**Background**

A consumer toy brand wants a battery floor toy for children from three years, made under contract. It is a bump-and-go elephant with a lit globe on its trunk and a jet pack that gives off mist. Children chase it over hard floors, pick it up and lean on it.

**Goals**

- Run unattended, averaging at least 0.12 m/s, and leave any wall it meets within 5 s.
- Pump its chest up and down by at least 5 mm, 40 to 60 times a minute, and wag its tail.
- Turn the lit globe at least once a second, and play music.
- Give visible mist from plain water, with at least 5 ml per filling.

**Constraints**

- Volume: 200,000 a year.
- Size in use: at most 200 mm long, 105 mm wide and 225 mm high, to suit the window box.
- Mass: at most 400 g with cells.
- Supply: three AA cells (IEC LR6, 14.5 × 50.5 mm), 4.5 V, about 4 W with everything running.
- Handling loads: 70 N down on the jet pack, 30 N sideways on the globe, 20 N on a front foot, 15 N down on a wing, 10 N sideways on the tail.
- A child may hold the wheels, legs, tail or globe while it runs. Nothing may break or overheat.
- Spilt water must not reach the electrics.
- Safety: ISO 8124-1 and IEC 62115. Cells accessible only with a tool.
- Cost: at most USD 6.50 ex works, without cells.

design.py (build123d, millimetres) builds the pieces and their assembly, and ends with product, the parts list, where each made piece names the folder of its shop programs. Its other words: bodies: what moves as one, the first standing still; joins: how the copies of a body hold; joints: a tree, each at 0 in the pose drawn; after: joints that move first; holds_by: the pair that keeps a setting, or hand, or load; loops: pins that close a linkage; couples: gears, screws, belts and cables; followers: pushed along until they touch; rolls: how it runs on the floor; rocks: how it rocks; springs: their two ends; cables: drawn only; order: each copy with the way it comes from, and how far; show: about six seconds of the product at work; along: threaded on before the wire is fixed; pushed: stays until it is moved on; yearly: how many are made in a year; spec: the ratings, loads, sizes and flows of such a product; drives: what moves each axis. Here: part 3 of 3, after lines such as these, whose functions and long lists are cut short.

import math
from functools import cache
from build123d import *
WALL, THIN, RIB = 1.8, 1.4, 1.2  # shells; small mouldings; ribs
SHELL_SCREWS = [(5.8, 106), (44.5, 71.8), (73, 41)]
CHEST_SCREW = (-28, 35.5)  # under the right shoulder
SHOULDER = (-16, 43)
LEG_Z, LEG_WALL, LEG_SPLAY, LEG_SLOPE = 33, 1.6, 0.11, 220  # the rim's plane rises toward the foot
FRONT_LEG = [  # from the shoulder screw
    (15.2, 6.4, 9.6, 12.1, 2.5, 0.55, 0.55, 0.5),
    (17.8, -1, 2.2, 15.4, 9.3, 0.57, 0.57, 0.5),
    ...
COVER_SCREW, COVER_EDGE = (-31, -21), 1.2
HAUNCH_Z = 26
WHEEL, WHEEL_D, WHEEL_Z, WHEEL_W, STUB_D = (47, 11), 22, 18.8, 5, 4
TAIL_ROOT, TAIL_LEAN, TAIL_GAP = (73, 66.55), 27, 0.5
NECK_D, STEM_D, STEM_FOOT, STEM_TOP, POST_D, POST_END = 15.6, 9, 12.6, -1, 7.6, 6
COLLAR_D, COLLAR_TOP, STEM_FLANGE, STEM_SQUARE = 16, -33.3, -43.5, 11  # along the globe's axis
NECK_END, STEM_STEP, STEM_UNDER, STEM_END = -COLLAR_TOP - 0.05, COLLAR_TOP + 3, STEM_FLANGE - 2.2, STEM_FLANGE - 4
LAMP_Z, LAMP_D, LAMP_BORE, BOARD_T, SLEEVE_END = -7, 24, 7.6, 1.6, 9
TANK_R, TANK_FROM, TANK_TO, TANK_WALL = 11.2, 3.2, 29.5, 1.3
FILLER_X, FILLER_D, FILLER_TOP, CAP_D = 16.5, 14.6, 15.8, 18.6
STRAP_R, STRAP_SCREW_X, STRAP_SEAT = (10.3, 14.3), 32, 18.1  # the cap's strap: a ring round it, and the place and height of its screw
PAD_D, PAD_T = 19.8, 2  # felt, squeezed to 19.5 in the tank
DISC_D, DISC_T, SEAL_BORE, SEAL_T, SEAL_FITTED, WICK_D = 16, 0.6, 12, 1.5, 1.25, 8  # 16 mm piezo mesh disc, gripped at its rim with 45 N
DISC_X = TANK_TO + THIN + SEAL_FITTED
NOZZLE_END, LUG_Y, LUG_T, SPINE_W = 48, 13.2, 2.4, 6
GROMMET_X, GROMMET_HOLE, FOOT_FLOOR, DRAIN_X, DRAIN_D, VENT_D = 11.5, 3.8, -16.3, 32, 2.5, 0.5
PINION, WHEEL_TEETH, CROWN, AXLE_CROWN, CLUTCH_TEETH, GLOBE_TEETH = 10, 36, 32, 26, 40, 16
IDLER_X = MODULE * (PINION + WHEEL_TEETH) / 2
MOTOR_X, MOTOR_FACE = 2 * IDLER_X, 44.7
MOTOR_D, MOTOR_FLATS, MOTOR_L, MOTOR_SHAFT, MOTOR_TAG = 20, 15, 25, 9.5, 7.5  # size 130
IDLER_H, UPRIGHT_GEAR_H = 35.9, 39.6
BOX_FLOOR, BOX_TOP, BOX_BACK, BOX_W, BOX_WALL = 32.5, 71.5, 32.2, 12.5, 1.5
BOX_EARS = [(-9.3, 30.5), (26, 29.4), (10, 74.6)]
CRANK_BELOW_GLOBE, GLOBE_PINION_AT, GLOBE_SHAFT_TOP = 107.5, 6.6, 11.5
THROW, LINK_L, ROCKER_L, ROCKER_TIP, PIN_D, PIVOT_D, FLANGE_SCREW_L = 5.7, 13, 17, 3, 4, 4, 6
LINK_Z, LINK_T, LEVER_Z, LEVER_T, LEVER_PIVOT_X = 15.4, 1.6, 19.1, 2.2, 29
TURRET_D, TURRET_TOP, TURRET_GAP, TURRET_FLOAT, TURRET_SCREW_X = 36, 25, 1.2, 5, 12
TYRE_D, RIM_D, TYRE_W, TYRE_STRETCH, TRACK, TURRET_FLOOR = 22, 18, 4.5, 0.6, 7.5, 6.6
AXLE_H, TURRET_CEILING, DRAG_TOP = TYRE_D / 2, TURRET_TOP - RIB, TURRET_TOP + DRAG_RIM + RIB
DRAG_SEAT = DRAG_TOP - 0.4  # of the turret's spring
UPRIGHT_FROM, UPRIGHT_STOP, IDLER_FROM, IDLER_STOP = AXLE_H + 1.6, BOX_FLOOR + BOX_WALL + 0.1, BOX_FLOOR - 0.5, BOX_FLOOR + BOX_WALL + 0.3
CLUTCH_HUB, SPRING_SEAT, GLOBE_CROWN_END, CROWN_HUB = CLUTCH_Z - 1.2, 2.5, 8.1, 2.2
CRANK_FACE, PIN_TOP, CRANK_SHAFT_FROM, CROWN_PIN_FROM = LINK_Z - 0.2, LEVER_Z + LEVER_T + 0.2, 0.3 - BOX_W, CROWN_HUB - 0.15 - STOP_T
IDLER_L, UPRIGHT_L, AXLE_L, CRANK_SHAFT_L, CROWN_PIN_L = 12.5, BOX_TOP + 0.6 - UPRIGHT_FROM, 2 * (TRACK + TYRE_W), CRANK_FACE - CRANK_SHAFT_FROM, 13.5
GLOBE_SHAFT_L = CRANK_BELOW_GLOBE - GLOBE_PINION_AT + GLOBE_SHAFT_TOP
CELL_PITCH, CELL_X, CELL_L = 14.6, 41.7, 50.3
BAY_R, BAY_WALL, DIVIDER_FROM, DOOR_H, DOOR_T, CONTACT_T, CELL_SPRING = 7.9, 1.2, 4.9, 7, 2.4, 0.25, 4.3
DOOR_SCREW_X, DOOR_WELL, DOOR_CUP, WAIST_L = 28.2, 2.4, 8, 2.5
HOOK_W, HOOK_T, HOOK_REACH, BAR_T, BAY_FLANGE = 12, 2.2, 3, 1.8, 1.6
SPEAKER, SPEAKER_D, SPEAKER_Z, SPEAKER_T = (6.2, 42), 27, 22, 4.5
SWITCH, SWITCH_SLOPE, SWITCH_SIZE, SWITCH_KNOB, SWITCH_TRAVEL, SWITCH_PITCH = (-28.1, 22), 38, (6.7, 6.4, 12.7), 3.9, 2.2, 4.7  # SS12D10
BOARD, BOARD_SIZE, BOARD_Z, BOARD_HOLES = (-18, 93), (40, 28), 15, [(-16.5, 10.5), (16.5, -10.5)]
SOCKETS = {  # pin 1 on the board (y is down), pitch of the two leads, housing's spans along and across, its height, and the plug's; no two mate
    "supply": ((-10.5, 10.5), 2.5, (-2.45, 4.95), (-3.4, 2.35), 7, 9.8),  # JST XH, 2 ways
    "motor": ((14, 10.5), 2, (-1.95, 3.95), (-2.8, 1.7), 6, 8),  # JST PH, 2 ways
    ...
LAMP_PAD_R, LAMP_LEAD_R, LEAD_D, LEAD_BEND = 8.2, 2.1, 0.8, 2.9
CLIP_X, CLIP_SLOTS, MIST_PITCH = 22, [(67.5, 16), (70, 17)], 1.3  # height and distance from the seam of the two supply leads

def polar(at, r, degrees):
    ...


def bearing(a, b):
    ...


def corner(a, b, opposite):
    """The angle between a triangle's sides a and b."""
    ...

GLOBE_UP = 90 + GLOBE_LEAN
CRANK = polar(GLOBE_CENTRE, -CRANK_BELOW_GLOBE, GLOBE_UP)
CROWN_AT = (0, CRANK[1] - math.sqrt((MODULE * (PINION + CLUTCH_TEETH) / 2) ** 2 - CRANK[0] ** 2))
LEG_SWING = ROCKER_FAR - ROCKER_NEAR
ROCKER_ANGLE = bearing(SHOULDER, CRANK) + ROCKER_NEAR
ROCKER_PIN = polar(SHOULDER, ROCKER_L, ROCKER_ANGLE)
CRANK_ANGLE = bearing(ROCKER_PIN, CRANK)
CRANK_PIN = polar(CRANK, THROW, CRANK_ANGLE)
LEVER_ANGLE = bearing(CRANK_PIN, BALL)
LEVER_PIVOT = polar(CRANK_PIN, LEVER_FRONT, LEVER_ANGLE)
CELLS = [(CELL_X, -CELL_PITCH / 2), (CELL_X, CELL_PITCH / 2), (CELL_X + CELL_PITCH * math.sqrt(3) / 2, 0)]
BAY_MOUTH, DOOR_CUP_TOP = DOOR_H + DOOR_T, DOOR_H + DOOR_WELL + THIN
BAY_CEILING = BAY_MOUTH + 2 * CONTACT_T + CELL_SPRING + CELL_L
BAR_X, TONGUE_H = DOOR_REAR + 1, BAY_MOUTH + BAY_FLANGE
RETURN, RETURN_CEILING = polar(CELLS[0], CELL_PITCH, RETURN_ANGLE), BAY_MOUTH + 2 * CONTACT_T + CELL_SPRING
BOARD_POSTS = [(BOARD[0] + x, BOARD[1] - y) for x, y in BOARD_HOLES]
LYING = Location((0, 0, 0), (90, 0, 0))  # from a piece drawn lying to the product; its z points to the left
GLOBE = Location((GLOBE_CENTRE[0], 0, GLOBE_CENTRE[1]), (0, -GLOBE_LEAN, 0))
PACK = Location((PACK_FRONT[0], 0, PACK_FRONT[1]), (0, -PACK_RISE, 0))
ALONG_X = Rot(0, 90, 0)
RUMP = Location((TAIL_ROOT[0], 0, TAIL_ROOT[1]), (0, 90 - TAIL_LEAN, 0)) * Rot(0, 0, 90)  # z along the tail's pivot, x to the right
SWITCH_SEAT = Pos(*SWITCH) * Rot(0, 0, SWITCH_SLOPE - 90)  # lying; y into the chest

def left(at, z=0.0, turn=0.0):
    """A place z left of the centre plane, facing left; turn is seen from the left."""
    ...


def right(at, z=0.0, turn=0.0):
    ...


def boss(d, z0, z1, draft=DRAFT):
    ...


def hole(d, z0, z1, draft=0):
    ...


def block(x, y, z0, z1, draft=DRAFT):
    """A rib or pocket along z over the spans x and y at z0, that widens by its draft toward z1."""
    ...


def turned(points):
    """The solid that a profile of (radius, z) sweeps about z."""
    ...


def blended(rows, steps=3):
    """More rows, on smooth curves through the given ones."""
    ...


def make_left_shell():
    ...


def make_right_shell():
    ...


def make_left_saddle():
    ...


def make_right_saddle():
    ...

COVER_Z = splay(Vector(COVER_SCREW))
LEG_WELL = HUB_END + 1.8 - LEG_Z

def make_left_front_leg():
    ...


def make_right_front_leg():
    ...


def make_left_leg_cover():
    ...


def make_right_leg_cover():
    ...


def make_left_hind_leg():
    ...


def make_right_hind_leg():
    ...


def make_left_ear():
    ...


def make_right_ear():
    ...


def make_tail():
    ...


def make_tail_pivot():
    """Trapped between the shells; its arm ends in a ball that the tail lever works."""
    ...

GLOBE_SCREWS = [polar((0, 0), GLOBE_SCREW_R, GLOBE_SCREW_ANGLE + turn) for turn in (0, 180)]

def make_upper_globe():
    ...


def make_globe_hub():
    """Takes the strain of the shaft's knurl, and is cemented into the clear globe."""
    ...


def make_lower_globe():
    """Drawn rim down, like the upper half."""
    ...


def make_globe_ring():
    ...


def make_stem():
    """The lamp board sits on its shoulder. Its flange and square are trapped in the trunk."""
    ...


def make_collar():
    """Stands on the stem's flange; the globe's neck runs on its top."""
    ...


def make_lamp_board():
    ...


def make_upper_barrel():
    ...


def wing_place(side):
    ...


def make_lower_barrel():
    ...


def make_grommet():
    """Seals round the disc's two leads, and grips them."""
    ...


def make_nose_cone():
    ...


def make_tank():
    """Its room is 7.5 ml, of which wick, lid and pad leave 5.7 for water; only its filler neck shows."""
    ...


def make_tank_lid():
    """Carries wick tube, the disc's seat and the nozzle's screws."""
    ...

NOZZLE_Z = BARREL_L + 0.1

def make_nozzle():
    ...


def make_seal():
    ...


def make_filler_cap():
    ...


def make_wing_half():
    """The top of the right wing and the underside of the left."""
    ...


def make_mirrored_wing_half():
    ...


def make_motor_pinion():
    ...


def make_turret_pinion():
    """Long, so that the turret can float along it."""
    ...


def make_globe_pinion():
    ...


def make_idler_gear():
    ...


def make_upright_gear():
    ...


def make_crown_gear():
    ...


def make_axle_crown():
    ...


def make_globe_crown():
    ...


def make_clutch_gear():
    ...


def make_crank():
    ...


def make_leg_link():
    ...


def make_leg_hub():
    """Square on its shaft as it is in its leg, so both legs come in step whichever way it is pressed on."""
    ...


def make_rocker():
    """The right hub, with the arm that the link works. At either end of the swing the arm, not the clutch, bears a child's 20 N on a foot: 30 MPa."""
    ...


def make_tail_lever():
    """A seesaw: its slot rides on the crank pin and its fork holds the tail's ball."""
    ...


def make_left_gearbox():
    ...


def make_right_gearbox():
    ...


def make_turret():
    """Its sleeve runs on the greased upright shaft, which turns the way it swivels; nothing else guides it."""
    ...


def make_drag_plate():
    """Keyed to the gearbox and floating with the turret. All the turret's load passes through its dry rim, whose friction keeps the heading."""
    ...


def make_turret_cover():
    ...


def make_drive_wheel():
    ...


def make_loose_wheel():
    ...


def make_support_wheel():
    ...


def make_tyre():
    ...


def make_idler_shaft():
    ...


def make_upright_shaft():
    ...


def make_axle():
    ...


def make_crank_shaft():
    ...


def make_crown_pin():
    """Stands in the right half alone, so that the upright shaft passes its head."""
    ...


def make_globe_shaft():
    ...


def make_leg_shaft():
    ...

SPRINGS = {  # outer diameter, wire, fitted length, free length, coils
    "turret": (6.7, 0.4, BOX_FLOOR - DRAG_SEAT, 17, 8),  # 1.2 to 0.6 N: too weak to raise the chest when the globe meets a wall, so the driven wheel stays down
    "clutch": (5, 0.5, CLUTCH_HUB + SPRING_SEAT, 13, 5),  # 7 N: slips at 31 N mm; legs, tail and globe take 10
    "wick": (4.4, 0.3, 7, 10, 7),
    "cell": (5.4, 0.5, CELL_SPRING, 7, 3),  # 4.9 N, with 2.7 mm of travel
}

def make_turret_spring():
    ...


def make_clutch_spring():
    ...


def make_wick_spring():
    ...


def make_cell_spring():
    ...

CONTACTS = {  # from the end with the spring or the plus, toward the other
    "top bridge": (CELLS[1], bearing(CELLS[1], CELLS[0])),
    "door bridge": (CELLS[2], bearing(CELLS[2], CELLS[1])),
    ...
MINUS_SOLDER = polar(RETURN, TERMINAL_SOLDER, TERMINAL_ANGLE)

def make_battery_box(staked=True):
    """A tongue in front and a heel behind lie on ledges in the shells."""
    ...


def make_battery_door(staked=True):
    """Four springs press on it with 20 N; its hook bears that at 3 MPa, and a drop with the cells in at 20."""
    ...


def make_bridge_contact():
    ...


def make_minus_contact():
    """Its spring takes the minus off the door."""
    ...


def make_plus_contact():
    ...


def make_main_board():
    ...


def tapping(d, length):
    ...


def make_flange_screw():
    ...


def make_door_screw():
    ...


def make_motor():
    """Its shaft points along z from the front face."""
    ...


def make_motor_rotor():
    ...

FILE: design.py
def make_cell():
    with BuildPart() as cell:
        add(turned([(0, 0), (6.75, 0), (7.15, 0.5), (7.15, 48.6), (6.75, 49.1), (2.55, 49.1), (2.55, CELL_L), (0, CELL_L)]))
    return cell.part


def make_speaker():
    with BuildPart() as speaker:
        add(turned([(0, 0), (7, 0), (7, 1.6), (SPEAKER_D / 2, 2.2), (SPEAKER_D / 2, SPEAKER_T), (SPEAKER_D / 2 - 2, SPEAKER_T), (5, 3.2), (0, 3.8)]))
    return speaker.part


def make_switch():
    wide, deep, long = SWITCH_SIZE
    knob, way = SWITCH_KNOB / 2, SWITCH_TRAVEL / 2
    with BuildPart() as switch:
        add(block((-wide / 2, wide / 2), (0, deep), -long / 2, long / 2, 0))
        add(block((-knob - 0.05, knob + 0.05), (0, 2), -knob - way, knob + way, 0), mode=Mode.SUBTRACT)
        add(block((-knob - 0.55, knob + 0.55), (0.6, 2), -4 - way, 4 + way, 0), mode=Mode.SUBTRACT)
        with Locations(*[(0, deep + 1.75, k * SWITCH_PITCH) for k in (-1, 0, 1)]):  # cropped pins
            Box(1.3, 3.5, 0.8)
    return switch.part


def make_switch_slider():
    knob = SWITCH_KNOB / 2
    with BuildPart() as slider:
        add(block((-knob, knob), (-5, 1), -knob, knob, 0))
        add(block((-knob - 0.5, knob + 0.5), (0.65, 1.95), -4, 4, 0))
    return slider.part


def housing(name, inset, z0, z1):
    return block(*[(a + inset, b - inset) for a, b in SOCKETS[name][2:4]], z0, z1, 0)


def plug_key(name, half, z0, z1):
    _, pitch, _, (_, side), _, _ = SOCKETS[name]
    return block((pitch / 2 - half, pitch / 2 + half), (side - 0.7, side), z0, z1, 0)


def socket(name):
    """Pin 1 is at the origin."""
    high = SOCKETS[name][4]
    with BuildPart() as body:
        add(housing(name, 0, 0, high))
        add([housing(name, 0.5, 1.2, high), plug_key(name, 0.5, 2, high)], mode=Mode.SUBTRACT)
    return body.part


def plug(name):
    """Keyed by its rib."""
    top = SOCKETS[name][5]
    with BuildPart() as body:
        add([housing(name, 0.49, 1.2, top), housing(name, 0, top - 1, top), plug_key(name, 0.4, 2.2, top)])
    return body.part


def make_atomiser():
    with BuildPart() as disc:
        boss(DISC_D, 0, DISC_T, 0)
    return disc.part


WICK_FROM = TANK_FROM + TANK_WALL + SPRINGS["wick"][2]


def make_wick():
    """A plain stick, which draws out rearward once the nozzle is off. It lies in the water until the last 2 ml, which the pad leads up to it."""
    with BuildPart() as wick:
        boss(WICK_D, WICK_FROM, DISC_X, 0)
    return wick.part


def make_wick_pad():
    """A felt washer that reaches the tank's floor. It sits under the filler, so that air and water pass over it."""
    with BuildPart() as pad:
        boss(PAD_D, 0, PAD_T, 0)
        hole(WICK_D - 0.1, 0, PAD_T)
    return pad.part


# ---------------------------------------------------------------- the toy
ON_AXIS = PACK * ALONG_X
MAIN_BOARD = right(BOARD, -BOARD_Z - BOARD_T)
MOTOR = Location((MOTOR_X, 0, MOTOR_FACE), (180, 0, 0))
UPSIDE_DOWN = Rot(180, 0, 0)
SLIDER = LYING * SWITCH_SEAT * Pos(0, 0, SWITCH_TRAVEL / 2)
CELL_FLOOR = BAY_MOUTH + CONTACT_T
CELL_ROOF = BAY_CEILING - CONTACT_T


def contact(name, z):
    at, turn = CONTACTS[name]
    return Location((*at, z), (0, 0, turn))


def on_board(name):
    return MAIN_BOARD * Pos(*SOCKETS[name][0], BOARD_T)


def on_leg(at):
    return SHOULDER[0] + at[0], SHOULDER[1] + at[1]


if __name__ == "__main__":
    shell_screw, box_screw, small_screw, short_screw = tapping(2.6, 10), tapping(2.3, 8), tapping(2, 8), tapping(2, 6)
    tyre, seal, cell, cell_spring = make_tyre(), make_seal(), make_cell(), make_cell_spring()
    support_wheel, wing_half, mirrored_wing_half = make_support_wheel(), make_wing_half(), make_mirrored_wing_half()
    bridge_contact, flange_screw = make_bridge_contact(), make_flange_screw()
    assembly = Compound(children=[
        LYING * make_left_shell(),  # Left shell-1
        LYING * make_right_shell(),  # Right shell-1
        *[right(at, 2) * shell_screw for at in (*SHELL_SCREWS, CHEST_SCREW)],  # Screw
        LYING * make_left_saddle(),  # Left saddle-1
        LYING * make_right_saddle(),  # Right saddle-1
        LYING * make_left_ear(),  # Left ear-1
        LYING * make_right_ear(),  # Right ear-1
        left((0, 0), HAUNCH_Z) * make_left_hind_leg(),  # Left hind leg-1
        left((0, 0), -HAUNCH_Z) * make_right_hind_leg(),  # Right hind leg-1
        *[side(WHEEL, WHEEL_Z) * support_wheel for side in (left, right)],  # Support wheel
        left(SHOULDER, LEG_Z) * make_left_front_leg(),  # Left front leg-1
        left(SHOULDER, -LEG_Z) * make_right_front_leg(),  # Right front leg-1
        left(SHOULDER, LEG_Z) * make_left_leg_cover(),  # Left leg cover-1
        left(SHOULDER, -LEG_Z) * make_right_leg_cover(),  # Right leg cover-1
        *[side(SHOULDER, LEG_Z + LEG_WELL) * shell_screw for side in (left, right)],  # Screw
        *[side(on_leg(COVER_SCREW), LEG_Z + COVER_Z + 1.6) * UPSIDE_DOWN * short_screw for side in (left, right)],  # Cover screw
        left(SHOULDER) * make_leg_hub(),  # Leg hub-1
        right(SHOULDER) * make_rocker(),  # Rocker-1
        left(SHOULDER) * make_leg_shaft(),  # Leg shaft-1
        RUMP * Pos(0, 0, TAIL_GAP) * make_tail(),  # Tail-1
        RUMP * make_tail_pivot(),  # Tail pivot-1
        GLOBE * make_upper_globe(),  # Upper globe-1
        GLOBE * UPSIDE_DOWN * make_lower_globe(),  # Lower globe-1
        GLOBE * make_globe_hub(),  # Globe hub-1
        GLOBE * make_globe_ring(),  # Globe ring-1
        *[GLOBE * Pos(*at, -2) * UPSIDE_DOWN * small_screw for at in GLOBE_SCREWS],  # Globe screw
        GLOBE * make_stem(),  # Stem-1
        GLOBE * make_collar(),  # Collar-1
        GLOBE * Pos(0, 0, LAMP_Z) * make_lamp_board(),  # Lamp board-1
        GLOBE * Pos(0, 0, GLOBE_SHAFT_TOP - GLOBE_SHAFT_L) * make_globe_shaft(),  # Globe shaft-1
        GLOBE * Pos(0, 0, GLOBE_SHAFT_TOP - GLOBE_SHAFT_L) * make_globe_pinion(),  # Globe pinion-1
        PACK * make_upper_barrel(),  # Upper barrel-1
        PACK * make_lower_barrel(),  # Lower barrel-1
        PACK * Pos(GROMMET_X, 0, FOOT_FLOOR) * make_grommet(),  # Grommet-1
        ON_AXIS * make_nose_cone(),  # Nose cone-1
        PACK * make_tank(),  # Tank-1
        ON_AXIS * make_tank_lid(),  # Tank lid-1
        ON_AXIS * make_nozzle(),  # Nozzle-1
        *[ON_AXIS * Pos(0, side * LUG_Y, NOZZLE_Z + LUG_T) * small_screw for side in (1, -1)],  # Nozzle screw
        *[ON_AXIS * Pos(0, 0, z - (SEAL_T - SEAL_FITTED) / 2) * seal for z in (DISC_X - SEAL_FITTED, DISC_X + DISC_T)],  # Seal
        ON_AXIS * Pos(0, 0, DISC_X) * make_atomiser(),  # Atomiser disc-1
        ON_AXIS * make_wick(),  # Wick-1
        ON_AXIS * Pos(0, 0, FILLER_X - PAD_T / 2) * make_wick_pad(),  # Wick pad-1
        ON_AXIS * Pos(0, 0, TANK_FROM + TANK_WALL) * make_wick_spring(),  # Wick spring-1
        PACK * Pos(FILLER_X, 0, FILLER_TOP) * make_filler_cap(),  # Filler cap-1
        PACK * Pos(STRAP_SCREW_X, 0, STRAP_SEAT) * flange_screw,  # Strap screw-1
        *[PACK * wing_place(side) * wing_half for side in (1, -1)],  # Wing half
        *[PACK * wing_place(side) * mirrored_wing_half for side in (1, -1)],  # Mirrored wing half
        LYING * make_left_gearbox(),  # Left gearbox-1
        LYING * make_right_gearbox(),  # Right gearbox-1
        *[right(at, 1.8) * box_screw for at in BOX_EARS],  # Gearbox screw
        MOTOR * make_motor(),  # Motor-1
        MOTOR * make_motor_rotor(),  # Motor rotor-1
        Location((MOTOR_X, 0, MOTOR_FACE - MOTOR_SHAFT)) * make_motor_pinion(),  # Motor pinion-1
        Location((IDLER_X, 0, IDLER_H)) * make_idler_gear(),  # Idler gear-1
        Location((IDLER_X, 0, IDLER_FROM)) * make_idler_shaft(),  # Idler shaft-1
        Location((0, 0, UPRIGHT_GEAR_H)) * make_upright_gear(),  # Upright gear-1
        Location((0, 0, UPRIGHT_FROM)) * make_upright_shaft(),  # Upright shaft-1
        Location((0, 0, UPRIGHT_FROM), (0, 0, 90)) * make_turret_pinion(),  # Turret pinion-1
        right(CROWN_AT, 0, -90) * make_crown_gear(),  # Crown gear-1
        right(CROWN_AT, CROWN_PIN_FROM) * make_crown_pin(),  # Crown pin-1
        right(CRANK, CRANK_SHAFT_FROM) * make_crank_shaft(),  # Crank shaft-1
        left(CRANK, 0, GLOBE_UP) * make_globe_crown(),  # Globe crown-1
        right(CRANK, -SPRING_SEAT) * make_clutch_spring(),  # Clutch spring-1
        right(CRANK, 0, CRANK_ANGLE) * make_clutch_gear(),  # Clutch gear-1
        right(CRANK, 0, CRANK_ANGLE) * make_crank(),  # Crank-1
        right(CRANK_PIN, LINK_Z, CRANK_ANGLE + 180) * make_leg_link(),  # Leg link-1
        right(LEVER_PIVOT, LEVER_Z, LEVER_ANGLE) * make_tail_lever(),  # Tail lever-1
        *[right(at, PIN_TOP) * flange_screw for at in (LEVER_PIVOT, CRANK_PIN)],  # Flange screw
        Location() * make_turret(),  # Turret-1
        Location() * make_turret_cover(),  # Turret cover-1
        *[Location((side * TURRET_SCREW_X, 0, AXLE_H - THIN), (180, 0, 0)) * small_screw for side in (1, -1)],  # Turret screw
        Location() * make_drag_plate(),  # Drag plate-1
        Location((0, 0, DRAG_SEAT)) * make_turret_spring(),  # Turret spring-1
        right((0, AXLE_H), -AXLE_L / 2) * make_axle(),  # Axle-1
        right((0, AXLE_H), 0, 90) * make_axle_crown(),  # Axle crown-1
        right((0, AXLE_H), TRACK) * make_drive_wheel(),  # Drive wheel-1
        left((0, AXLE_H), TRACK) * make_loose_wheel(),  # Loose wheel-1
        *[side((0, AXLE_H), TRACK) * tyre for side in (right, left)],  # Tyre
        Location() * make_battery_box(),  # Battery box-1
        Location() * make_battery_door(),  # Battery door-1
        Location((DOOR_SCREW_X, 0, DOOR_H + DOOR_WELL), (180, 0, 0)) * make_door_screw(),  # Door screw-1
        contact("top bridge", CELL_ROOF) * bridge_contact,  # Bridge contact-1
        contact("door bridge", BAY_MOUTH) * bridge_contact,  # Bridge contact-2
        contact("return bridge", BAY_MOUTH) * bridge_contact,  # Bridge contact-3
        contact("plus", CELL_ROOF) * make_plus_contact(),  # Plus contact-1
        contact("minus", RETURN_CEILING - CONTACT_T) * make_minus_contact(),  # Minus contact-1
        *[Location((*at, z)) * cell_spring for at, z in zip((*CELLS, RETURN), (CELL_FLOOR, CELL_ROOF - CELL_SPRING, CELL_FLOOR, CELL_FLOOR))],  # Cell spring
        Location((*CELLS[0], CELL_FLOOR + CELL_SPRING)) * cell,  # Cell-1
        Location((*CELLS[1], CELL_FLOOR + CELL_L), (180, 0, 0)) * cell,  # Cell-2
        Location((*CELLS[2], CELL_FLOOR + CELL_SPRING)) * cell,  # Cell-3
        MAIN_BOARD * make_main_board(),  # Main board-1
        on_board("supply") * socket("supply"),  # Supply socket-1
        on_board("supply") * plug("supply"),  # Supply plug-1
        on_board("motor") * socket("motor"),  # Motor socket-1
        on_board("motor") * plug("motor"),  # Motor plug-1
        on_board("speaker") * socket("speaker"),  # Speaker socket-1
        on_board("speaker") * plug("speaker"),  # Speaker plug-1
        on_board("mist") * socket("mist"),  # Mist socket-1
        on_board("mist") * plug("mist"),  # Mist plug-1
        on_board("lamps") * socket("lamps"),  # Lamps socket-1
        on_board("lamps") * plug("lamps"),  # Lamps plug-1
        *[right(at, -BOARD_Z) * small_screw for at in BOARD_POSTS],  # Board screw
        left(SPEAKER, SPEAKER_Z) * make_speaker(),  # Speaker-1
        LYING * SWITCH_SEAT * make_switch(),  # Switch-1

        SLIDER * make_switch_slider(),  # Switch slider-1
    ])


def spot(place, x=0.0, y=0.0, z=0.0):
    return [round(v, 3) for v in (place * Pos(x, y, z)).position]


def way(place, x=0.0, y=0.0, z=1.0):
    return [round(v, 5) for v in (place * Pos(x, y, z)).position - place.position]


def made(name, material, finish, **more):
    return {name: {"folder": name.lower().replace(" ", "_"), "material": material, "finish": finish, **more}}


def hinge(name, moves, at, axis, on="frame", **more):
    return {"name": name, "type": "hinge", "on": on, "moves": moves, "at": at, "axis": axis, **more}


def across(at, y=0.0):
    return [at[0], y, at[1]]


def put(copies, towards=None, travel=30, **more):
    step = {"put": copies if isinstance(copies, list) else [copies], **more}
    return {**step, "from": towards, "travel": travel} if towards else step


def chest_pitch(crank):
    """How far the feet raise the chest about the support wheels' axle, at this angle of the crank."""
    pin = polar(CRANK, THROW, CRANK_ANGLE + crank)
    leg = bearing(SHOULDER, pin) + corner(math.dist(SHOULDER, pin), ROCKER_L, LINK_L) - ROCKER_ANGLE
    sole = [polar(SHOULDER, math.hypot(*row[:2]), bearing((0, 0), row) + leg) for row in blended(FRONT_LEG, 12)]
    return max(0, *(math.degrees(math.asin(-WHEEL[1] / math.dist(p, WHEEL)) - math.asin((p[1] - WHEEL[1]) / math.dist(p, WHEEL))) for p in sole))


def run(crank):
    """One step of the show. The turret is a differential on the upright shaft: what it doesn't take up by swivelling goes to the wheels."""
    pitch, swivel = chest_pitch(crank), min(max(crank - BUMP[0], 0) / (BUMP[1] - BUMP[0]), 1) * 360
    move = {"crank": crank, "turret.turn": swivel - crank * SHAFT_TURNS, "rock": round(pitch, 2), "turret.slide": round(-WHEEL[0] * math.tan(math.radians(pitch)), 2)}
    return {"move": move, "seconds": round(SHOW_STEP * CRANK_RATIO / (6 * MOTOR_RPM), 3), "steady": True}


def lead(colour, *corners):
    """A single core that runs straight from corner to corner, with each corner rounded."""
    corners = [Vector(*p) for p in corners]
    ways = [(b - a).normalized() for a, b in zip(corners, corners[1:])]
    through = [(corners[0], ways[0])]
    for at, u, v in zip(corners[1:], ways, ways[1:]):
        half = math.radians(u.get_angle(v)) / 2
        reach, bulge = LEAD_BEND * math.tan(half), LEAD_BEND * (1 / math.cos(half) - 1)
        through += [(at - u * reach, u), (at + (v - u).normalized() * bulge, (u + v).normalized()), (at + v * reach, v)]
    return {"d": LEAD_D, "finish": f"{colour} plastic", "through": [["frame", list(p), list(w)] for p, w in [*through, (corners[-1], ways[-1])]]}


def pin(name, number, out=4):
    """The last corner of a lead, and where it enters its plug."""
    _, pitch, *_, top = SOCKETS[name]
    return [spot(on_board(name), pitch * (number - 1), 0, top + z) for z in (out, 0)]


def lamp_lead(side):
    """Up the hollow stem beside the shaft, and over to its pad."""
    return [spot(GLOBE, side * r, 0, z) for r, z in ((LAMP_LEAD_R, STEM_END - 3), (LAMP_LEAD_R, STEM_TOP + 3.2), (LAMP_PAD_R, STEM_TOP + 3.2), (LAMP_PAD_R, LAMP_Z + BOARD_T))]


def mist_lead(y):
    """From the disc's edge, under the tank and down through the grommet."""
    x, under = DISC_X + DISC_T / 2, -TANK_R - 1.3
    return [*(spot(PACK, u, y, v) for u, v in ((x, -DISC_D / 2), (x, under), (GROMMET_X, under), (GROMMET_X, -23))), (38, y, 74.2), (26, y, 75)]


def clipped(slot, *xs):
    """The corners of a run through one slot of the clip."""
    h, z = CLIP_SLOTS[slot]
    return [(x, -z, h) for x in xs]


def switch_tag(z):
    """The last corner of a lead, and the tag that it is soldered to."""
    return [spot(LYING * SWITCH_SEAT, 0, SWITCH_SIZE[1] + out, z) for out in (6.8, 3.5)]


GREY, RED, YELLOW, WHITE, DARK = "#8a8e8a plastic", "#e01408 plastic", "#f8d21e plastic", "#f0eee4 plastic", "#3c3c42 plastic"
ACETAL, NYLON, STEEL = "acetal (POM)", "PA6", "cold-heading steel C10C"
UP, DOWN, LEFT, RIGHT = [0, 0, 1], [0, 0, -1], [0, -1, 0], [0, 1, 0]
GLOBE_OUT, GLOBE_IN, AFT, PACK_UP = way(GLOBE), way(GLOBE, z=-1), way(ON_AXIS), way(PACK)
MOTOR_RPM, CLUTCH_SLIP = 8000, 0.031  # N m at the crank, where motor and gearing give 0.1
SHAFT_TURNS = CROWN / PINION * CLUTCH_TEETH / PINION  # of the upright shaft, to one of the crank
CRANK_RATIO = (WHEEL_TEETH / PINION) ** 2 * SHAFT_TURNS
FLOAT_PITCH = round(math.degrees(math.atan(TURRET_FLOAT / WHEEL[0])), 1)  # of the body, up to which the turret's wheels stay down
SHOW_TURNS, SHOW_STEP, BUMP = 4, 20, (680, 780)
MOTOR_NAME, SWITCH_NAME = "130 DC motor 3-6 V 2 W with knurled shaft", "slide switch SS12D10 125 V 2 A"
CONNECTORS = {"Supply": "JST XH 2-way {} 3 A", "Motor": "JST PH 2-way {} 2 A", "Speaker": "JST ZH 2-way {} 1 A", "Mist": "Molex PicoBlade 2-way {} 1 A", "Lamps": "JST ZH 3-way {} 1 A"}
LOADS = [  # a child leans on the back, knocks the globe, and pushes on a foot, a wing and the tail
    {"on": "Upper barrel-1", "newtons": 70, "way": DOWN},
    {"on": "Lower globe-1", "newtons": 30, "way": RIGHT},
    {"on": "Left front leg-1", "newtons": 20, "way": LEFT},
    {"on": "Wing half-1", "newtons": 15, "way": DOWN},
    {"on": "Tail-1", "newtons": 10, "way": RIGHT},
]

product = {
    "name": "Bump-and-go elephant with light globe and mist",
    "yearly": 200000,
    "pieces": {
        **{k: v for name in ("Left shell", "Right shell", "Left ear", "Right ear", "Left hind leg", "Right hind leg", "Left front leg", "Right front leg", "Left leg cover", "Right leg cover", "Tail", "Tail pivot") for k, v in made(name, "ABS", GREY).items()},
        **{k: v for name in ("Battery box", "Battery door") for k, v in made(name, "ABS", GREY, set=True).items()},
        **{k: v for name in ("Left saddle", "Right saddle", "Upper barrel", "Lower barrel", "Globe ring") for k, v in made(name, "ABS", RED).items()},
        **{k: v for name in ("Nose cone", "Tank", "Tank lid", "Nozzle", "Wing half", "Mirrored wing half", "Stem") for k, v in made(name, "ABS", YELLOW).items()},
        **{k: v for name in ("Left gearbox", "Right gearbox") for k, v in made(name, "ABS", WHITE).items()},
        **{k: v for name in ("Turret", "Turret cover", "Support wheel", "Drive wheel", "Loose wheel") for k, v in made(name, "ABS", DARK).items()},
        **{k: v for name in ("Idler gear", "Crown gear", "Axle crown", "Globe crown", "Crank", "Rocker", "Leg hub", "Drag plate") for k, v in made(name, ACETAL, WHITE).items()},
        **{k: v for name in ("Motor pinion", "Upright gear", "Turret pinion", "Globe pinion", "Clutch gear", "Leg link", "Tail lever") for k, v in made(name, NYLON, WHITE).items()},
        **{k: v for name in ("Idler shaft", "Upright shaft", "Axle", "Crank shaft", "Globe shaft", "Leg shaft", "Crown pin") for k, v in made(name, STEEL, "nickel").items()},
        **{k: v for name in ("Turret spring", "Clutch spring", "Wick spring") for k, v in made(name, "stainless steel 304", "stainless steel").items()},
        **made("Cell spring", "spring steel", "nickel"),
        **made("Upper globe", "ABS", "clear"),
        **made("Lower globe", "ABS", "clear"),
        **made("Globe hub", "ABS", WHITE),
        **made("Collar", ACETAL, "black plastic"),
        **made("Filler cap", "TPE", YELLOW),
        **made("Tyre", "rubber", "black rubber"),
        **made("Seal", "silicone", "white silicone"),
        **made("Grommet", "silicone", "white silicone"),
        **made("Bridge contact", "phosphor bronze", "nickel"),
        **made("Plus contact", "phosphor bronze", "nickel"),
        **made("Minus contact", "phosphor bronze", "nickel"),
        **made("Main board", "FR4", "green"),
        **made("Lamp board", "FR4", "white"),
        "Screw": {"bought": "TAPPING 2.6x10"},
        "Gearbox screw": {"bought": "TAPPING 2.3x8"},
        **{name: {"bought": "TAPPING 2x8"} for name in ("Globe screw", "Nozzle screw", "Turret screw", "Board screw")},
        "Cover screw": {"bought": "TAPPING 2x6"},
        **{name: {"bought": f"flange-head tapping screw 2 x {FLANGE_SCREW_L}", "material": "steel", "finish": "zinc steel", "grams": 0.25, "threads": [{"male": True, "d": 2, "pitch": -0.9, "from": [0, 0, 0], "to": [0, 0, -FLANGE_SCREW_L]}]} for name in ("Flange screw", "Strap screw")},
        "Door screw": {"bought": "captive tapping screw 2.6 x 10", "material": "steel", "finish": "zinc steel", "grams": 0.6, "threads": [{"male": True, "d": 2.6, "pitch": -1.17, "from": [0, 0, -WAIST_L], "to": [0, 0, -10]}]},
        "Cell": {"bought": "CELL AA", "grams": 23},  # alkaline LR6
        "Motor": {"bought": MOTOR_NAME, "material": "steel", "finish": "zinc steel", "grams": 11},
        "Motor rotor": {"bought": MOTOR_NAME, "material": "steel", "finish": "steel", "grams": 6},
        "Switch": {"bought": SWITCH_NAME, "material": "steel", "finish": "nickel", "grams": 0.8},
        "Switch slider": {"bought": SWITCH_NAME, "material": "PA6", "finish": "black plastic", "grams": 0.1},
        "Speaker": {"bought": "speaker 27 mm 8 ohm 0.5 W", "material": "steel", "finish": "zinc steel", "grams": 5},
        "Atomiser disc": {"bought": "piezo mesh atomiser disc 16 mm 110 kHz 1.5 W", "material": "stainless steel 304", "finish": "stainless steel", "grams": 0.7},
        **{f"{name} {part}": {"bought": series.format(part), "material": "PA6", "finish": "white plastic", "grams": 0.1} for name, series in CONNECTORS.items() for part in ("socket", "plug")},
        "Wick": {"bought": f"cotton wick {WICK_D} mm", "material": "felt", "finish": "white felt", "grams": 0.25},
        "Wick pad": {"bought": f"felt washer {PAD_D} x {WICK_D} x {PAD_T} mm", "material": "felt", "finish": "white felt", "grams": 0.1},
    },
    "bodies": {
        "frame": ["Left shell-1"],
        "rotor": ["Motor rotor-1", "Motor pinion-1"],
        "idler": ["Idler gear-1", "Idler shaft-1"],
        "upright": ["Upright shaft-1", "Upright gear-1", "Turret pinion-1"],
        "crown": ["Crown gear-1"],
        "crank": ["Crank shaft-1", "Globe crown-1", "Clutch spring-1", "Clutch gear-1", "Crank-1", "Flange screw-2"],
        "link": ["Leg link-1"],
        "legs": ["Leg shaft-1", "Leg hub-1", "Rocker-1", "Left front leg-1", "Right front leg-1", "Left leg cover-1", "Right leg cover-1", "Screw-5", "Screw-6", "Cover screw-1", "Cover screw-2"],
        "lever": ["Tail lever-1"],
        "tail": ["Tail-1", "Tail pivot-1"],
        "globe": ["Globe shaft-1", "Globe pinion-1", "Globe hub-1", "Upper globe-1", "Lower globe-1", "Globe ring-1", "Globe screw-1", "Globe screw-2"],
        "turret": ["Turret-1", "Turret cover-1", "Turret screw-1", "Turret screw-2"],
        "drag plate": ["Drag plate-1"],
        "axle": ["Axle-1", "Axle crown-1", "Drive wheel-1", "Tyre-1"],
        "loose wheel": ["Loose wheel-1", "Tyre-2"],
        "left wheel": ["Support wheel-1"],
        "right wheel": ["Support wheel-2"],
        "slider": ["Switch slider-1"],
    },
    "joins": [  # glue is solvent cement on ABS, and epoxy at the lamp board
        *[[f"{side} {piece}-1", f"{side} shell-1", "glue"] for side in ("Left", "Right") for piece in ("saddle", "ear", "hind leg")],
        ["Left shell-1", "Right shell-1", "press"],  # the two pegs under the trunk
        ["Globe hub-1", "Upper globe-1", "glue"],
        ["Crown pin-1", "Right gearbox-1", "press"],
        ["Tail pivot-1", "Tail-1", "glue"],
        ["Lamp board-1", "Stem-1", "glue"],
        ["Upper barrel-1", "Lower barrel-1", "glue"],
        ["Tank lid-1", "Tank-1", "glue"],
        ["Grommet-1", "Lower barrel-1", "press"],
        ["Wick pad-1", "Tank-1", "press"],
        ["Wick-1", "Wick pad-1", "press"],  # lightly, so that the wick's spring still moves it
        ["Filler cap-1", "Tank-1", "press"],  # pulled out by hand, as its strap bends
        *[[f"Wing half-{k}", f"Mirrored wing half-{k}", "glue"] for k in (1, 2)],
        ["Mirrored wing half-1", "Lower barrel-1", "glue"],
        ["Wing half-2", "Lower barrel-1", "glue"],
        ["Motor pinion-1", "Motor rotor-1", "press"],
        ["Idler gear-1", "Idler shaft-1", "press"],
        *[[piece, "Upright shaft-1", "press"] for piece in ("Upright gear-1", "Turret pinion-1")],
        *[[piece, "Crank shaft-1", "press"] for piece in ("Globe crown-1", "Crank-1")],
        *[[piece, "Globe shaft-1", "press"] for piece in ("Globe pinion-1", "Globe hub-1")],
        *[[piece, "Axle-1", "press"] for piece in ("Axle crown-1", "Drive wheel-1")],
        *[[piece, "Leg shaft-1", "press"] for piece in ("Leg hub-1", "Rocker-1")],  # the square carries the torque, and the shells keep the hubs on
        *[[f"{name} socket-1", "Main board-1", "solder"] for name in CONNECTORS],
        *[[f"{name} plug-1", f"{name} socket-1", "press"] for name in CONNECTORS],  # held by their own friction lock, and pulled by hand
        ["Tyre-1", "Drive wheel-1", "press"],
        ["Tyre-2", "Loose wheel-1", "press"],
        *[[plate, "Battery box-1", "stake"] for plate in ("Bridge contact-1", "Plus contact-1", "Minus contact-1")],
        *[[plate, "Battery door-1", "stake"] for plate in ("Bridge contact-2", "Bridge contact-3")],
        *[[f"Cell spring-{k}", plate, "solder"] for k, plate in ((1, "Bridge contact-3"), (2, "Bridge contact-1"), (3, "Bridge contact-2"), (4, "Minus contact-1"))],
    ],
    # Joints have no brakes, encoders or ball bearings: steel shafts run greased in moulded holes.
    "joints": [
        hinge("crank", "crank", across(CRANK), LEFT, after={"rock": FLOAT_PITCH}),  # its full round needs the chest free to rise, as the feet press on the floor
        hinge("crown gear", "crown", across(CROWN_AT), LEFT),
        hinge("upright shaft", "upright", [0, 0, UPRIGHT_GEAR_H], UP),
        hinge("idler", "idler", [IDLER_X, 0, IDLER_H], UP),
        hinge("motor", "rotor", [MOTOR_X, 0, MOTOR_FACE], UP),
        hinge("link", "link", across(CRANK_PIN, LINK_Z + 1), LEFT, on="crank"),
        # From 13 degrees on the feet press on the floor and raise the chest about the support wheels, by 5.7 degrees at most.
        hinge("front legs", "legs", across(SHOULDER), LEFT, range=[0, round(LEG_SWING, 1)]),
        hinge("tail lever", "lever", across(LEVER_PIVOT, LEVER_Z + 1), LEFT),
        hinge("tail", "tail", spot(RUMP), way(RUMP), range=[-15, 17]),
        hinge("globe", "globe", spot(GLOBE, z=COLLAR_TOP), GLOBE_OUT),
        # The turret swivels on the upright shaft, and floats along it so that the wheels stay down when the legs lift the chest.
        # The driven wheel lies on the crown's side, so its push and the pinion both turn the turret. The drag plate keeps the heading while the chest is low; the toy veers while its feet drag.
        # A wall unloads the turret: it lets go before the tyre slips or the chest rises, and walks round at 187 rpm.
        {"name": "turret", "type": "turn-slide", "on": "upright", "moves": "turret", "at": [0, 0, TURRET_TOP], "axis": UP, "range": {"slide": [-TURRET_FLOAT, 0]}, "holds_by": ["Drag plate-1", "Turret-1"], "after": {"rock": FLOAT_PITCH}},
        {"name": "drag plate", "type": "slide", "on": "frame", "moves": "drag plate", "at": [0, 0, DRAG_TOP], "axis": UP, "range": [-TURRET_FLOAT, 0]},
        hinge("drive wheel", "axle", [0, 0, AXLE_H], LEFT, on="turret"),
        hinge("loose wheel", "loose wheel", [0, -TRACK - TYRE_W / 2, AXLE_H], LEFT, on="turret"),
        hinge("left support wheel", "left wheel", across(WHEEL, -WHEEL_Z - WHEEL_W / 2), LEFT),
        hinge("right support wheel", "right wheel", across(WHEEL, WHEEL_Z + WHEEL_W / 2), LEFT),
        {"name": "switch", "type": "slide", "on": "frame", "moves": "slider", "at": spot(SLIDER), "axis": RIGHT, "range": [0, SWITCH_TRAVEL], "holds_by": ["Switch slider-1", "Switch-1"]},
    ],
    "couples": [
        {"follows": "crown gear", "drive": "crank", "ratio": -CLUTCH_TEETH / PINION, "between": ["Crown gear-1", "Clutch gear-1"]},
        {"follows": "upright shaft", "drive": "crown gear", "ratio": -CROWN / PINION, "between": ["Upright gear-1", "Crown gear-1"]},
        {"follows": "idler", "drive": "upright shaft", "ratio": -WHEEL_TEETH / PINION, "between": ["Idler gear-1", "Upright gear-1"]},
        {"follows": "motor", "drive": "idler", "ratio": -WHEEL_TEETH / PINION, "between": ["Motor pinion-1", "Idler gear-1"]},
        {"follows": "drive wheel", "drive": "turret.turn", "ratio": -PINION / AXLE_CROWN, "between": ["Axle crown-1", "Turret pinion-1"]},
        {"follows": "globe", "drive": "crank", "ratio": -CROWN / GLOBE_TEETH, "between": ["Globe pinion-1", "Globe crown-1"]},
    ],
    "loops": [
        {"between": ["link", "legs"], "at": across(ROCKER_PIN, LINK_Z + 1), "axis": LEFT},
        {"between": ["lever", "crank"], "type": "slot", "at": across(CRANK_PIN, LEVER_Z + 1), "axis": LEFT, "along": across(polar((0, 0), 1, LEVER_ANGLE))},
    ],
    "followers": [{"joint": "tail", "between": ["Tail pivot-1", "Tail lever-1"], "pushed": True}, {"joint": "drag plate", "between": ["Drag plate-1", "Turret-1"], "toward": -1}],
    "springs": [{"copy": "Turret spring-1", "from": ["drag plate", [0, 0, DRAG_SEAT]], "to": ["frame", [0, 0, BOX_FLOOR]]}],
    # Supply: three AA cells, 4.5 V, through the slide switch to J1, a MOSFET against reversed cells and a 1.1 A resettable fuse; 0.9 A with all running.
    # Motor: MOSFET, diode and a 0.5 A resettable fuse of its own, J3; it runs on 0.35 A, starts on 1.5, and held wheels trip that fuse in seconds.
    # Atomiser: MOSFET, three-leg step-up coil and blocking capacitor, J4, 70 V peak to peak near 110 kHz, 0.42 A; by a shunt the controller finds the disc's resonance, and stops it when dry.
    # Speaker: voice chip and transistor, J2, 0.1 A. Lamps: transistor, J5, 50 mA. The switch is the only stop.
    "cables": [
        lead("red", (*CELLS[2], BAY_CEILING), (*CELLS[2], 68), (41, -3, 67.8), *clipped(0, 33, 17), (-16, -16, 51.5), (-23.5, -12, 44), *switch_tag(0)),
        lead("red", *switch_tag(-SWITCH_PITCH)[::-1], (-22, 4, 42), (-28, 0, 52), *pin("supply", 1, 6)),
        lead("black", (*MINUS_SOLDER, RETURN_CEILING), (*MINUS_SOLDER, 20), (31.5, -19, 25), (31.5, -19, 62), *clipped(1, 31.5, -26), (-26, -3, 75), *pin("supply", 2)),
        *[lead(colour, (MOTOR_X, y, MOTOR_FACE + MOTOR_L + 4), (MOTOR_X, y, 77), (12, y * 0.7, 81), *pin("motor", k, out)) for colour, k, y, out in (("red", 1, MOTOR_TAG, 9), ("black", 2, -MOTOR_TAG, 5))],
        *[lead("yellow", *((SPEAKER[0] + x, y, SPEAKER[1] + 9) for y in (-SPEAKER_Z - 1.8, -19.5)), (x - 11, -19.5, 76.2), (x - 11, -3, 76.2), *pin("speaker", k)) for k, x in ((1, -1), (2, 1))],
        *[lead("white", *mist_lead(y), *pin("mist", k, 7 + y)) for k, y in ((1, MIST_PITCH / 2), (2, -MIST_PITCH / 2))],
        lead("red", *pin("lamps", 1, 5)[::-1], *lamp_lead(-1)),
        lead("black", *pin("lamps", 2, 3.5)[::-1], (-26.5, -3, 107.5), *lamp_lead(1)),
    ],
    "drives": [{"joint": "crank", "by": ["Motor-1", "Motor rotor-1"], "rated": round(CLUTCH_SLIP / 1.5, 3), "peak": CLUTCH_SLIP, "speed": round(6 * MOTOR_RPM / CRANK_RATIO)}],
    "rolls": {"along": [-1, 0, 0], "wheels": [["drive wheel", "Tyre-1"], ["loose wheel", "Tyre-2"], ["left support wheel", "Support wheel-1"], ["right support wheel", "Support wheel-2"]], "driven_by": "drive wheel"},
    "rocks": {"axis": RIGHT, "centre": across(WHEEL), "range": [0, FLOAT_PITCH]},  # on its support wheels, as the feet raise the chest
    "order": [
        {"group": "motor", "steps": [put(["Motor-1", "Motor rotor-1"]), put("Motor pinion-1", DOWN)]},
        {"group": "idler", "steps": [put("Idler shaft-1"), put("Idler gear-1", UP)]},
        {"group": "upright", "steps": [put("Upright shaft-1"), put("Upright gear-1", UP, 45)]},
        {"group": "crown", "steps": [put("Crown pin-1"), put("Crown gear-1", RIGHT)]},
        {"group": "drive wheel", "steps": [put("Drive wheel-1"), put("Tyre-1", RIGHT)]},
        {"group": "loose wheel", "steps": [put("Loose wheel-1"), put("Tyre-2", LEFT)]},
        {"group": "axle", "steps": [put("Axle-1"), put("Axle crown-1", RIGHT), put("@drive wheel", RIGHT), put("@loose wheel", LEFT)]},
        {"group": "globe top", "steps": [put("Globe hub-1"), put("Globe shaft-1", GLOBE_IN), put("Upper globe-1", GLOBE_OUT)]},
        {"group": "globe", "steps": [
            put("Stem-1"), put("Collar-1", GLOBE_OUT, 50), put("Lower globe-1", GLOBE_OUT, 50), put("Lamp board-1", GLOBE_OUT), put("Globe ring-1", GLOBE_OUT),
            put("@globe top", GLOBE_OUT, 120), put(["Globe screw-1", "Globe screw-2"], GLOBE_IN, 40), put("Globe pinion-1", GLOBE_IN)]},
        {"group": "crank shaft", "steps": [put("Crank shaft-1"), put("Globe crown-1", LEFT), put("Clutch spring-1", RIGHT)]},
        {"group": "train", "steps": [put("@upright"), put("@idler", DOWN), put("@motor", UP)]},  # meshed in a nest that holds the three at their centres and lays them in
        # The turret goes on the closed gearbox from below: it squeezes its own spring, and the pinion is pressed on after it.
        {"group": "gearbox", "steps": [
            put("Right gearbox-1"), put("Clutch gear-1", LEFT), put("@crown", LEFT), put("@train", LEFT), put("@globe", LEFT, 60),
            put("@crank shaft", LEFT, 40), put("Left gearbox-1", LEFT), put([f"Gearbox screw-{k}" for k in (1, 2, 3)], RIGHT), put("Crank-1", RIGHT),
            put("Turret spring-1", DOWN), put("Drag plate-1", DOWN), put("Turret-1", DOWN), put("Turret pinion-1", DOWN), put("@axle", DOWN), put("Turret cover-1", DOWN), put(["Turret screw-1", "Turret screw-2"], DOWN)]},
        {"group": "top bridge", "steps": [put("Bridge contact-1"), put("Cell spring-2", DOWN)]},
        {"group": "door bridge", "steps": [put("Bridge contact-2"), put("Cell spring-3", UP)]},
        {"group": "return bridge", "steps": [put("Bridge contact-3"), put("Cell spring-1", UP)]},
        {"group": "minus", "steps": [put("Minus contact-1"), put("Cell spring-4", DOWN)]},
        {"group": "battery box", "steps": [put("Battery box-1"), put("@top bridge", DOWN, 60), put("Plus contact-1", DOWN, 60), put("@minus", DOWN)]},
        {"group": "door", "steps": [put("Battery door-1"), put("@door bridge", UP), put("@return bridge", UP)]},
        {"group": "tank", "steps": [put("Tank-1"), put("Wick spring-1", AFT), put("Wick pad-1", AFT), put("Tank lid-1", AFT), put("Wick-1", AFT), put("Seal-1", AFT), put("Atomiser disc-1", AFT), put("Seal-2", AFT), put("Nozzle-1", AFT), put(["Nozzle screw-1", "Nozzle screw-2"], AFT)]},
        {"group": "right wing", "steps": [put("Mirrored wing half-1"), put("Wing half-1", way(PACK * wing_place(1)))]},
        {"group": "left wing", "steps": [put("Mirrored wing half-2"), put("Wing half-2", way(PACK * wing_place(-1)))]},
        {"group": "jet pack", "steps": [put("Lower barrel-1"), put("Grommet-1", PACK_UP), put("@tank", PACK_UP), put("Nose cone-1", PACK_UP), put("@right wing", PACK_UP), put("@left wing", PACK_UP), put("Upper barrel-1", PACK_UP)]},
        {"group": "tail", "steps": [put("Tail-1"), put("Tail pivot-1", way(RUMP, z=-1))]},
        {"group": "leg shaft", "steps": [put("Leg shaft-1"), put("Leg hub-1", LEFT)]},
        {"group": "left leg", "steps": [put("Left front leg-1"), put("Left leg cover-1", RIGHT), put("Cover screw-1", RIGHT)]},
        {"group": "right leg", "steps": [put("Right front leg-1"), put("Right leg cover-1", LEFT), put("Cover screw-2", LEFT)]},
        {"group": "board", "steps": [put("Main board-1"), put([f"{name} socket-1" for name in CONNECTORS], RIGHT)]},
        put("Left shell-1"), put("Speaker-1", RIGHT, 50), put("@board", RIGHT, 50), put(["Board screw-1", "Board screw-2"], RIGHT, 50), put(["Switch-1", "Switch slider-1"], RIGHT),
        put("@battery box", RIGHT, 50), put("@leg shaft", RIGHT, 70), put("@gearbox", RIGHT, 70), put("Rocker-1", RIGHT), put("@tail", RIGHT, 40), put("@jet pack", RIGHT, 70),
        put([f"{name} plug-1" for name in CONNECTORS], RIGHT), put("Leg link-1", RIGHT), put("Tail lever-1", RIGHT), put(["Flange screw-1", "Flange screw-2"], RIGHT),
        put("Right shell-1", RIGHT, 60), put([f"Screw-{k}" for k in (1, 2, 3, 4)], RIGHT, 40),
        put("Left saddle-1", LEFT, 50), put("Right saddle-1", RIGHT, 50), put("Support wheel-1", LEFT), put("Support wheel-2", RIGHT),
        put("Left hind leg-1", LEFT), put("Right hind leg-1", RIGHT), put("Left ear-1", LEFT), put("Right ear-1", RIGHT),
        put("@left leg", LEFT), put("@right leg", RIGHT), put("Screw-5", LEFT), put("Screw-6", RIGHT),
        *[put(f"Cell-{k}", DOWN, 70) for k in (1, 2, 3)], put("@door", turn={"at": [BAR_X, 0, BAY_MOUTH + BAR_T], "axis": RIGHT, "angle": -20}, path=[[-3, 0, -1.1], [0, 0, -25]]), put("Door screw-1", DOWN), put("Filler cap-1", PACK_UP), put("Strap screw-1", PACK_UP),
    ],
    "show": [{"move": {"switch": SWITCH_TRAVEL}, "seconds": 0.4}, {"light": True, "seconds": 0.2}, *(run(crank + SHOW_STEP) for crank in range(0, 360 * SHOW_TURNS, SHOW_STEP))],
    "spec": {"size": [None, 90, 200], "grams": 340, "volts": 4.5, "watts": 4, "loads": LOADS},
}
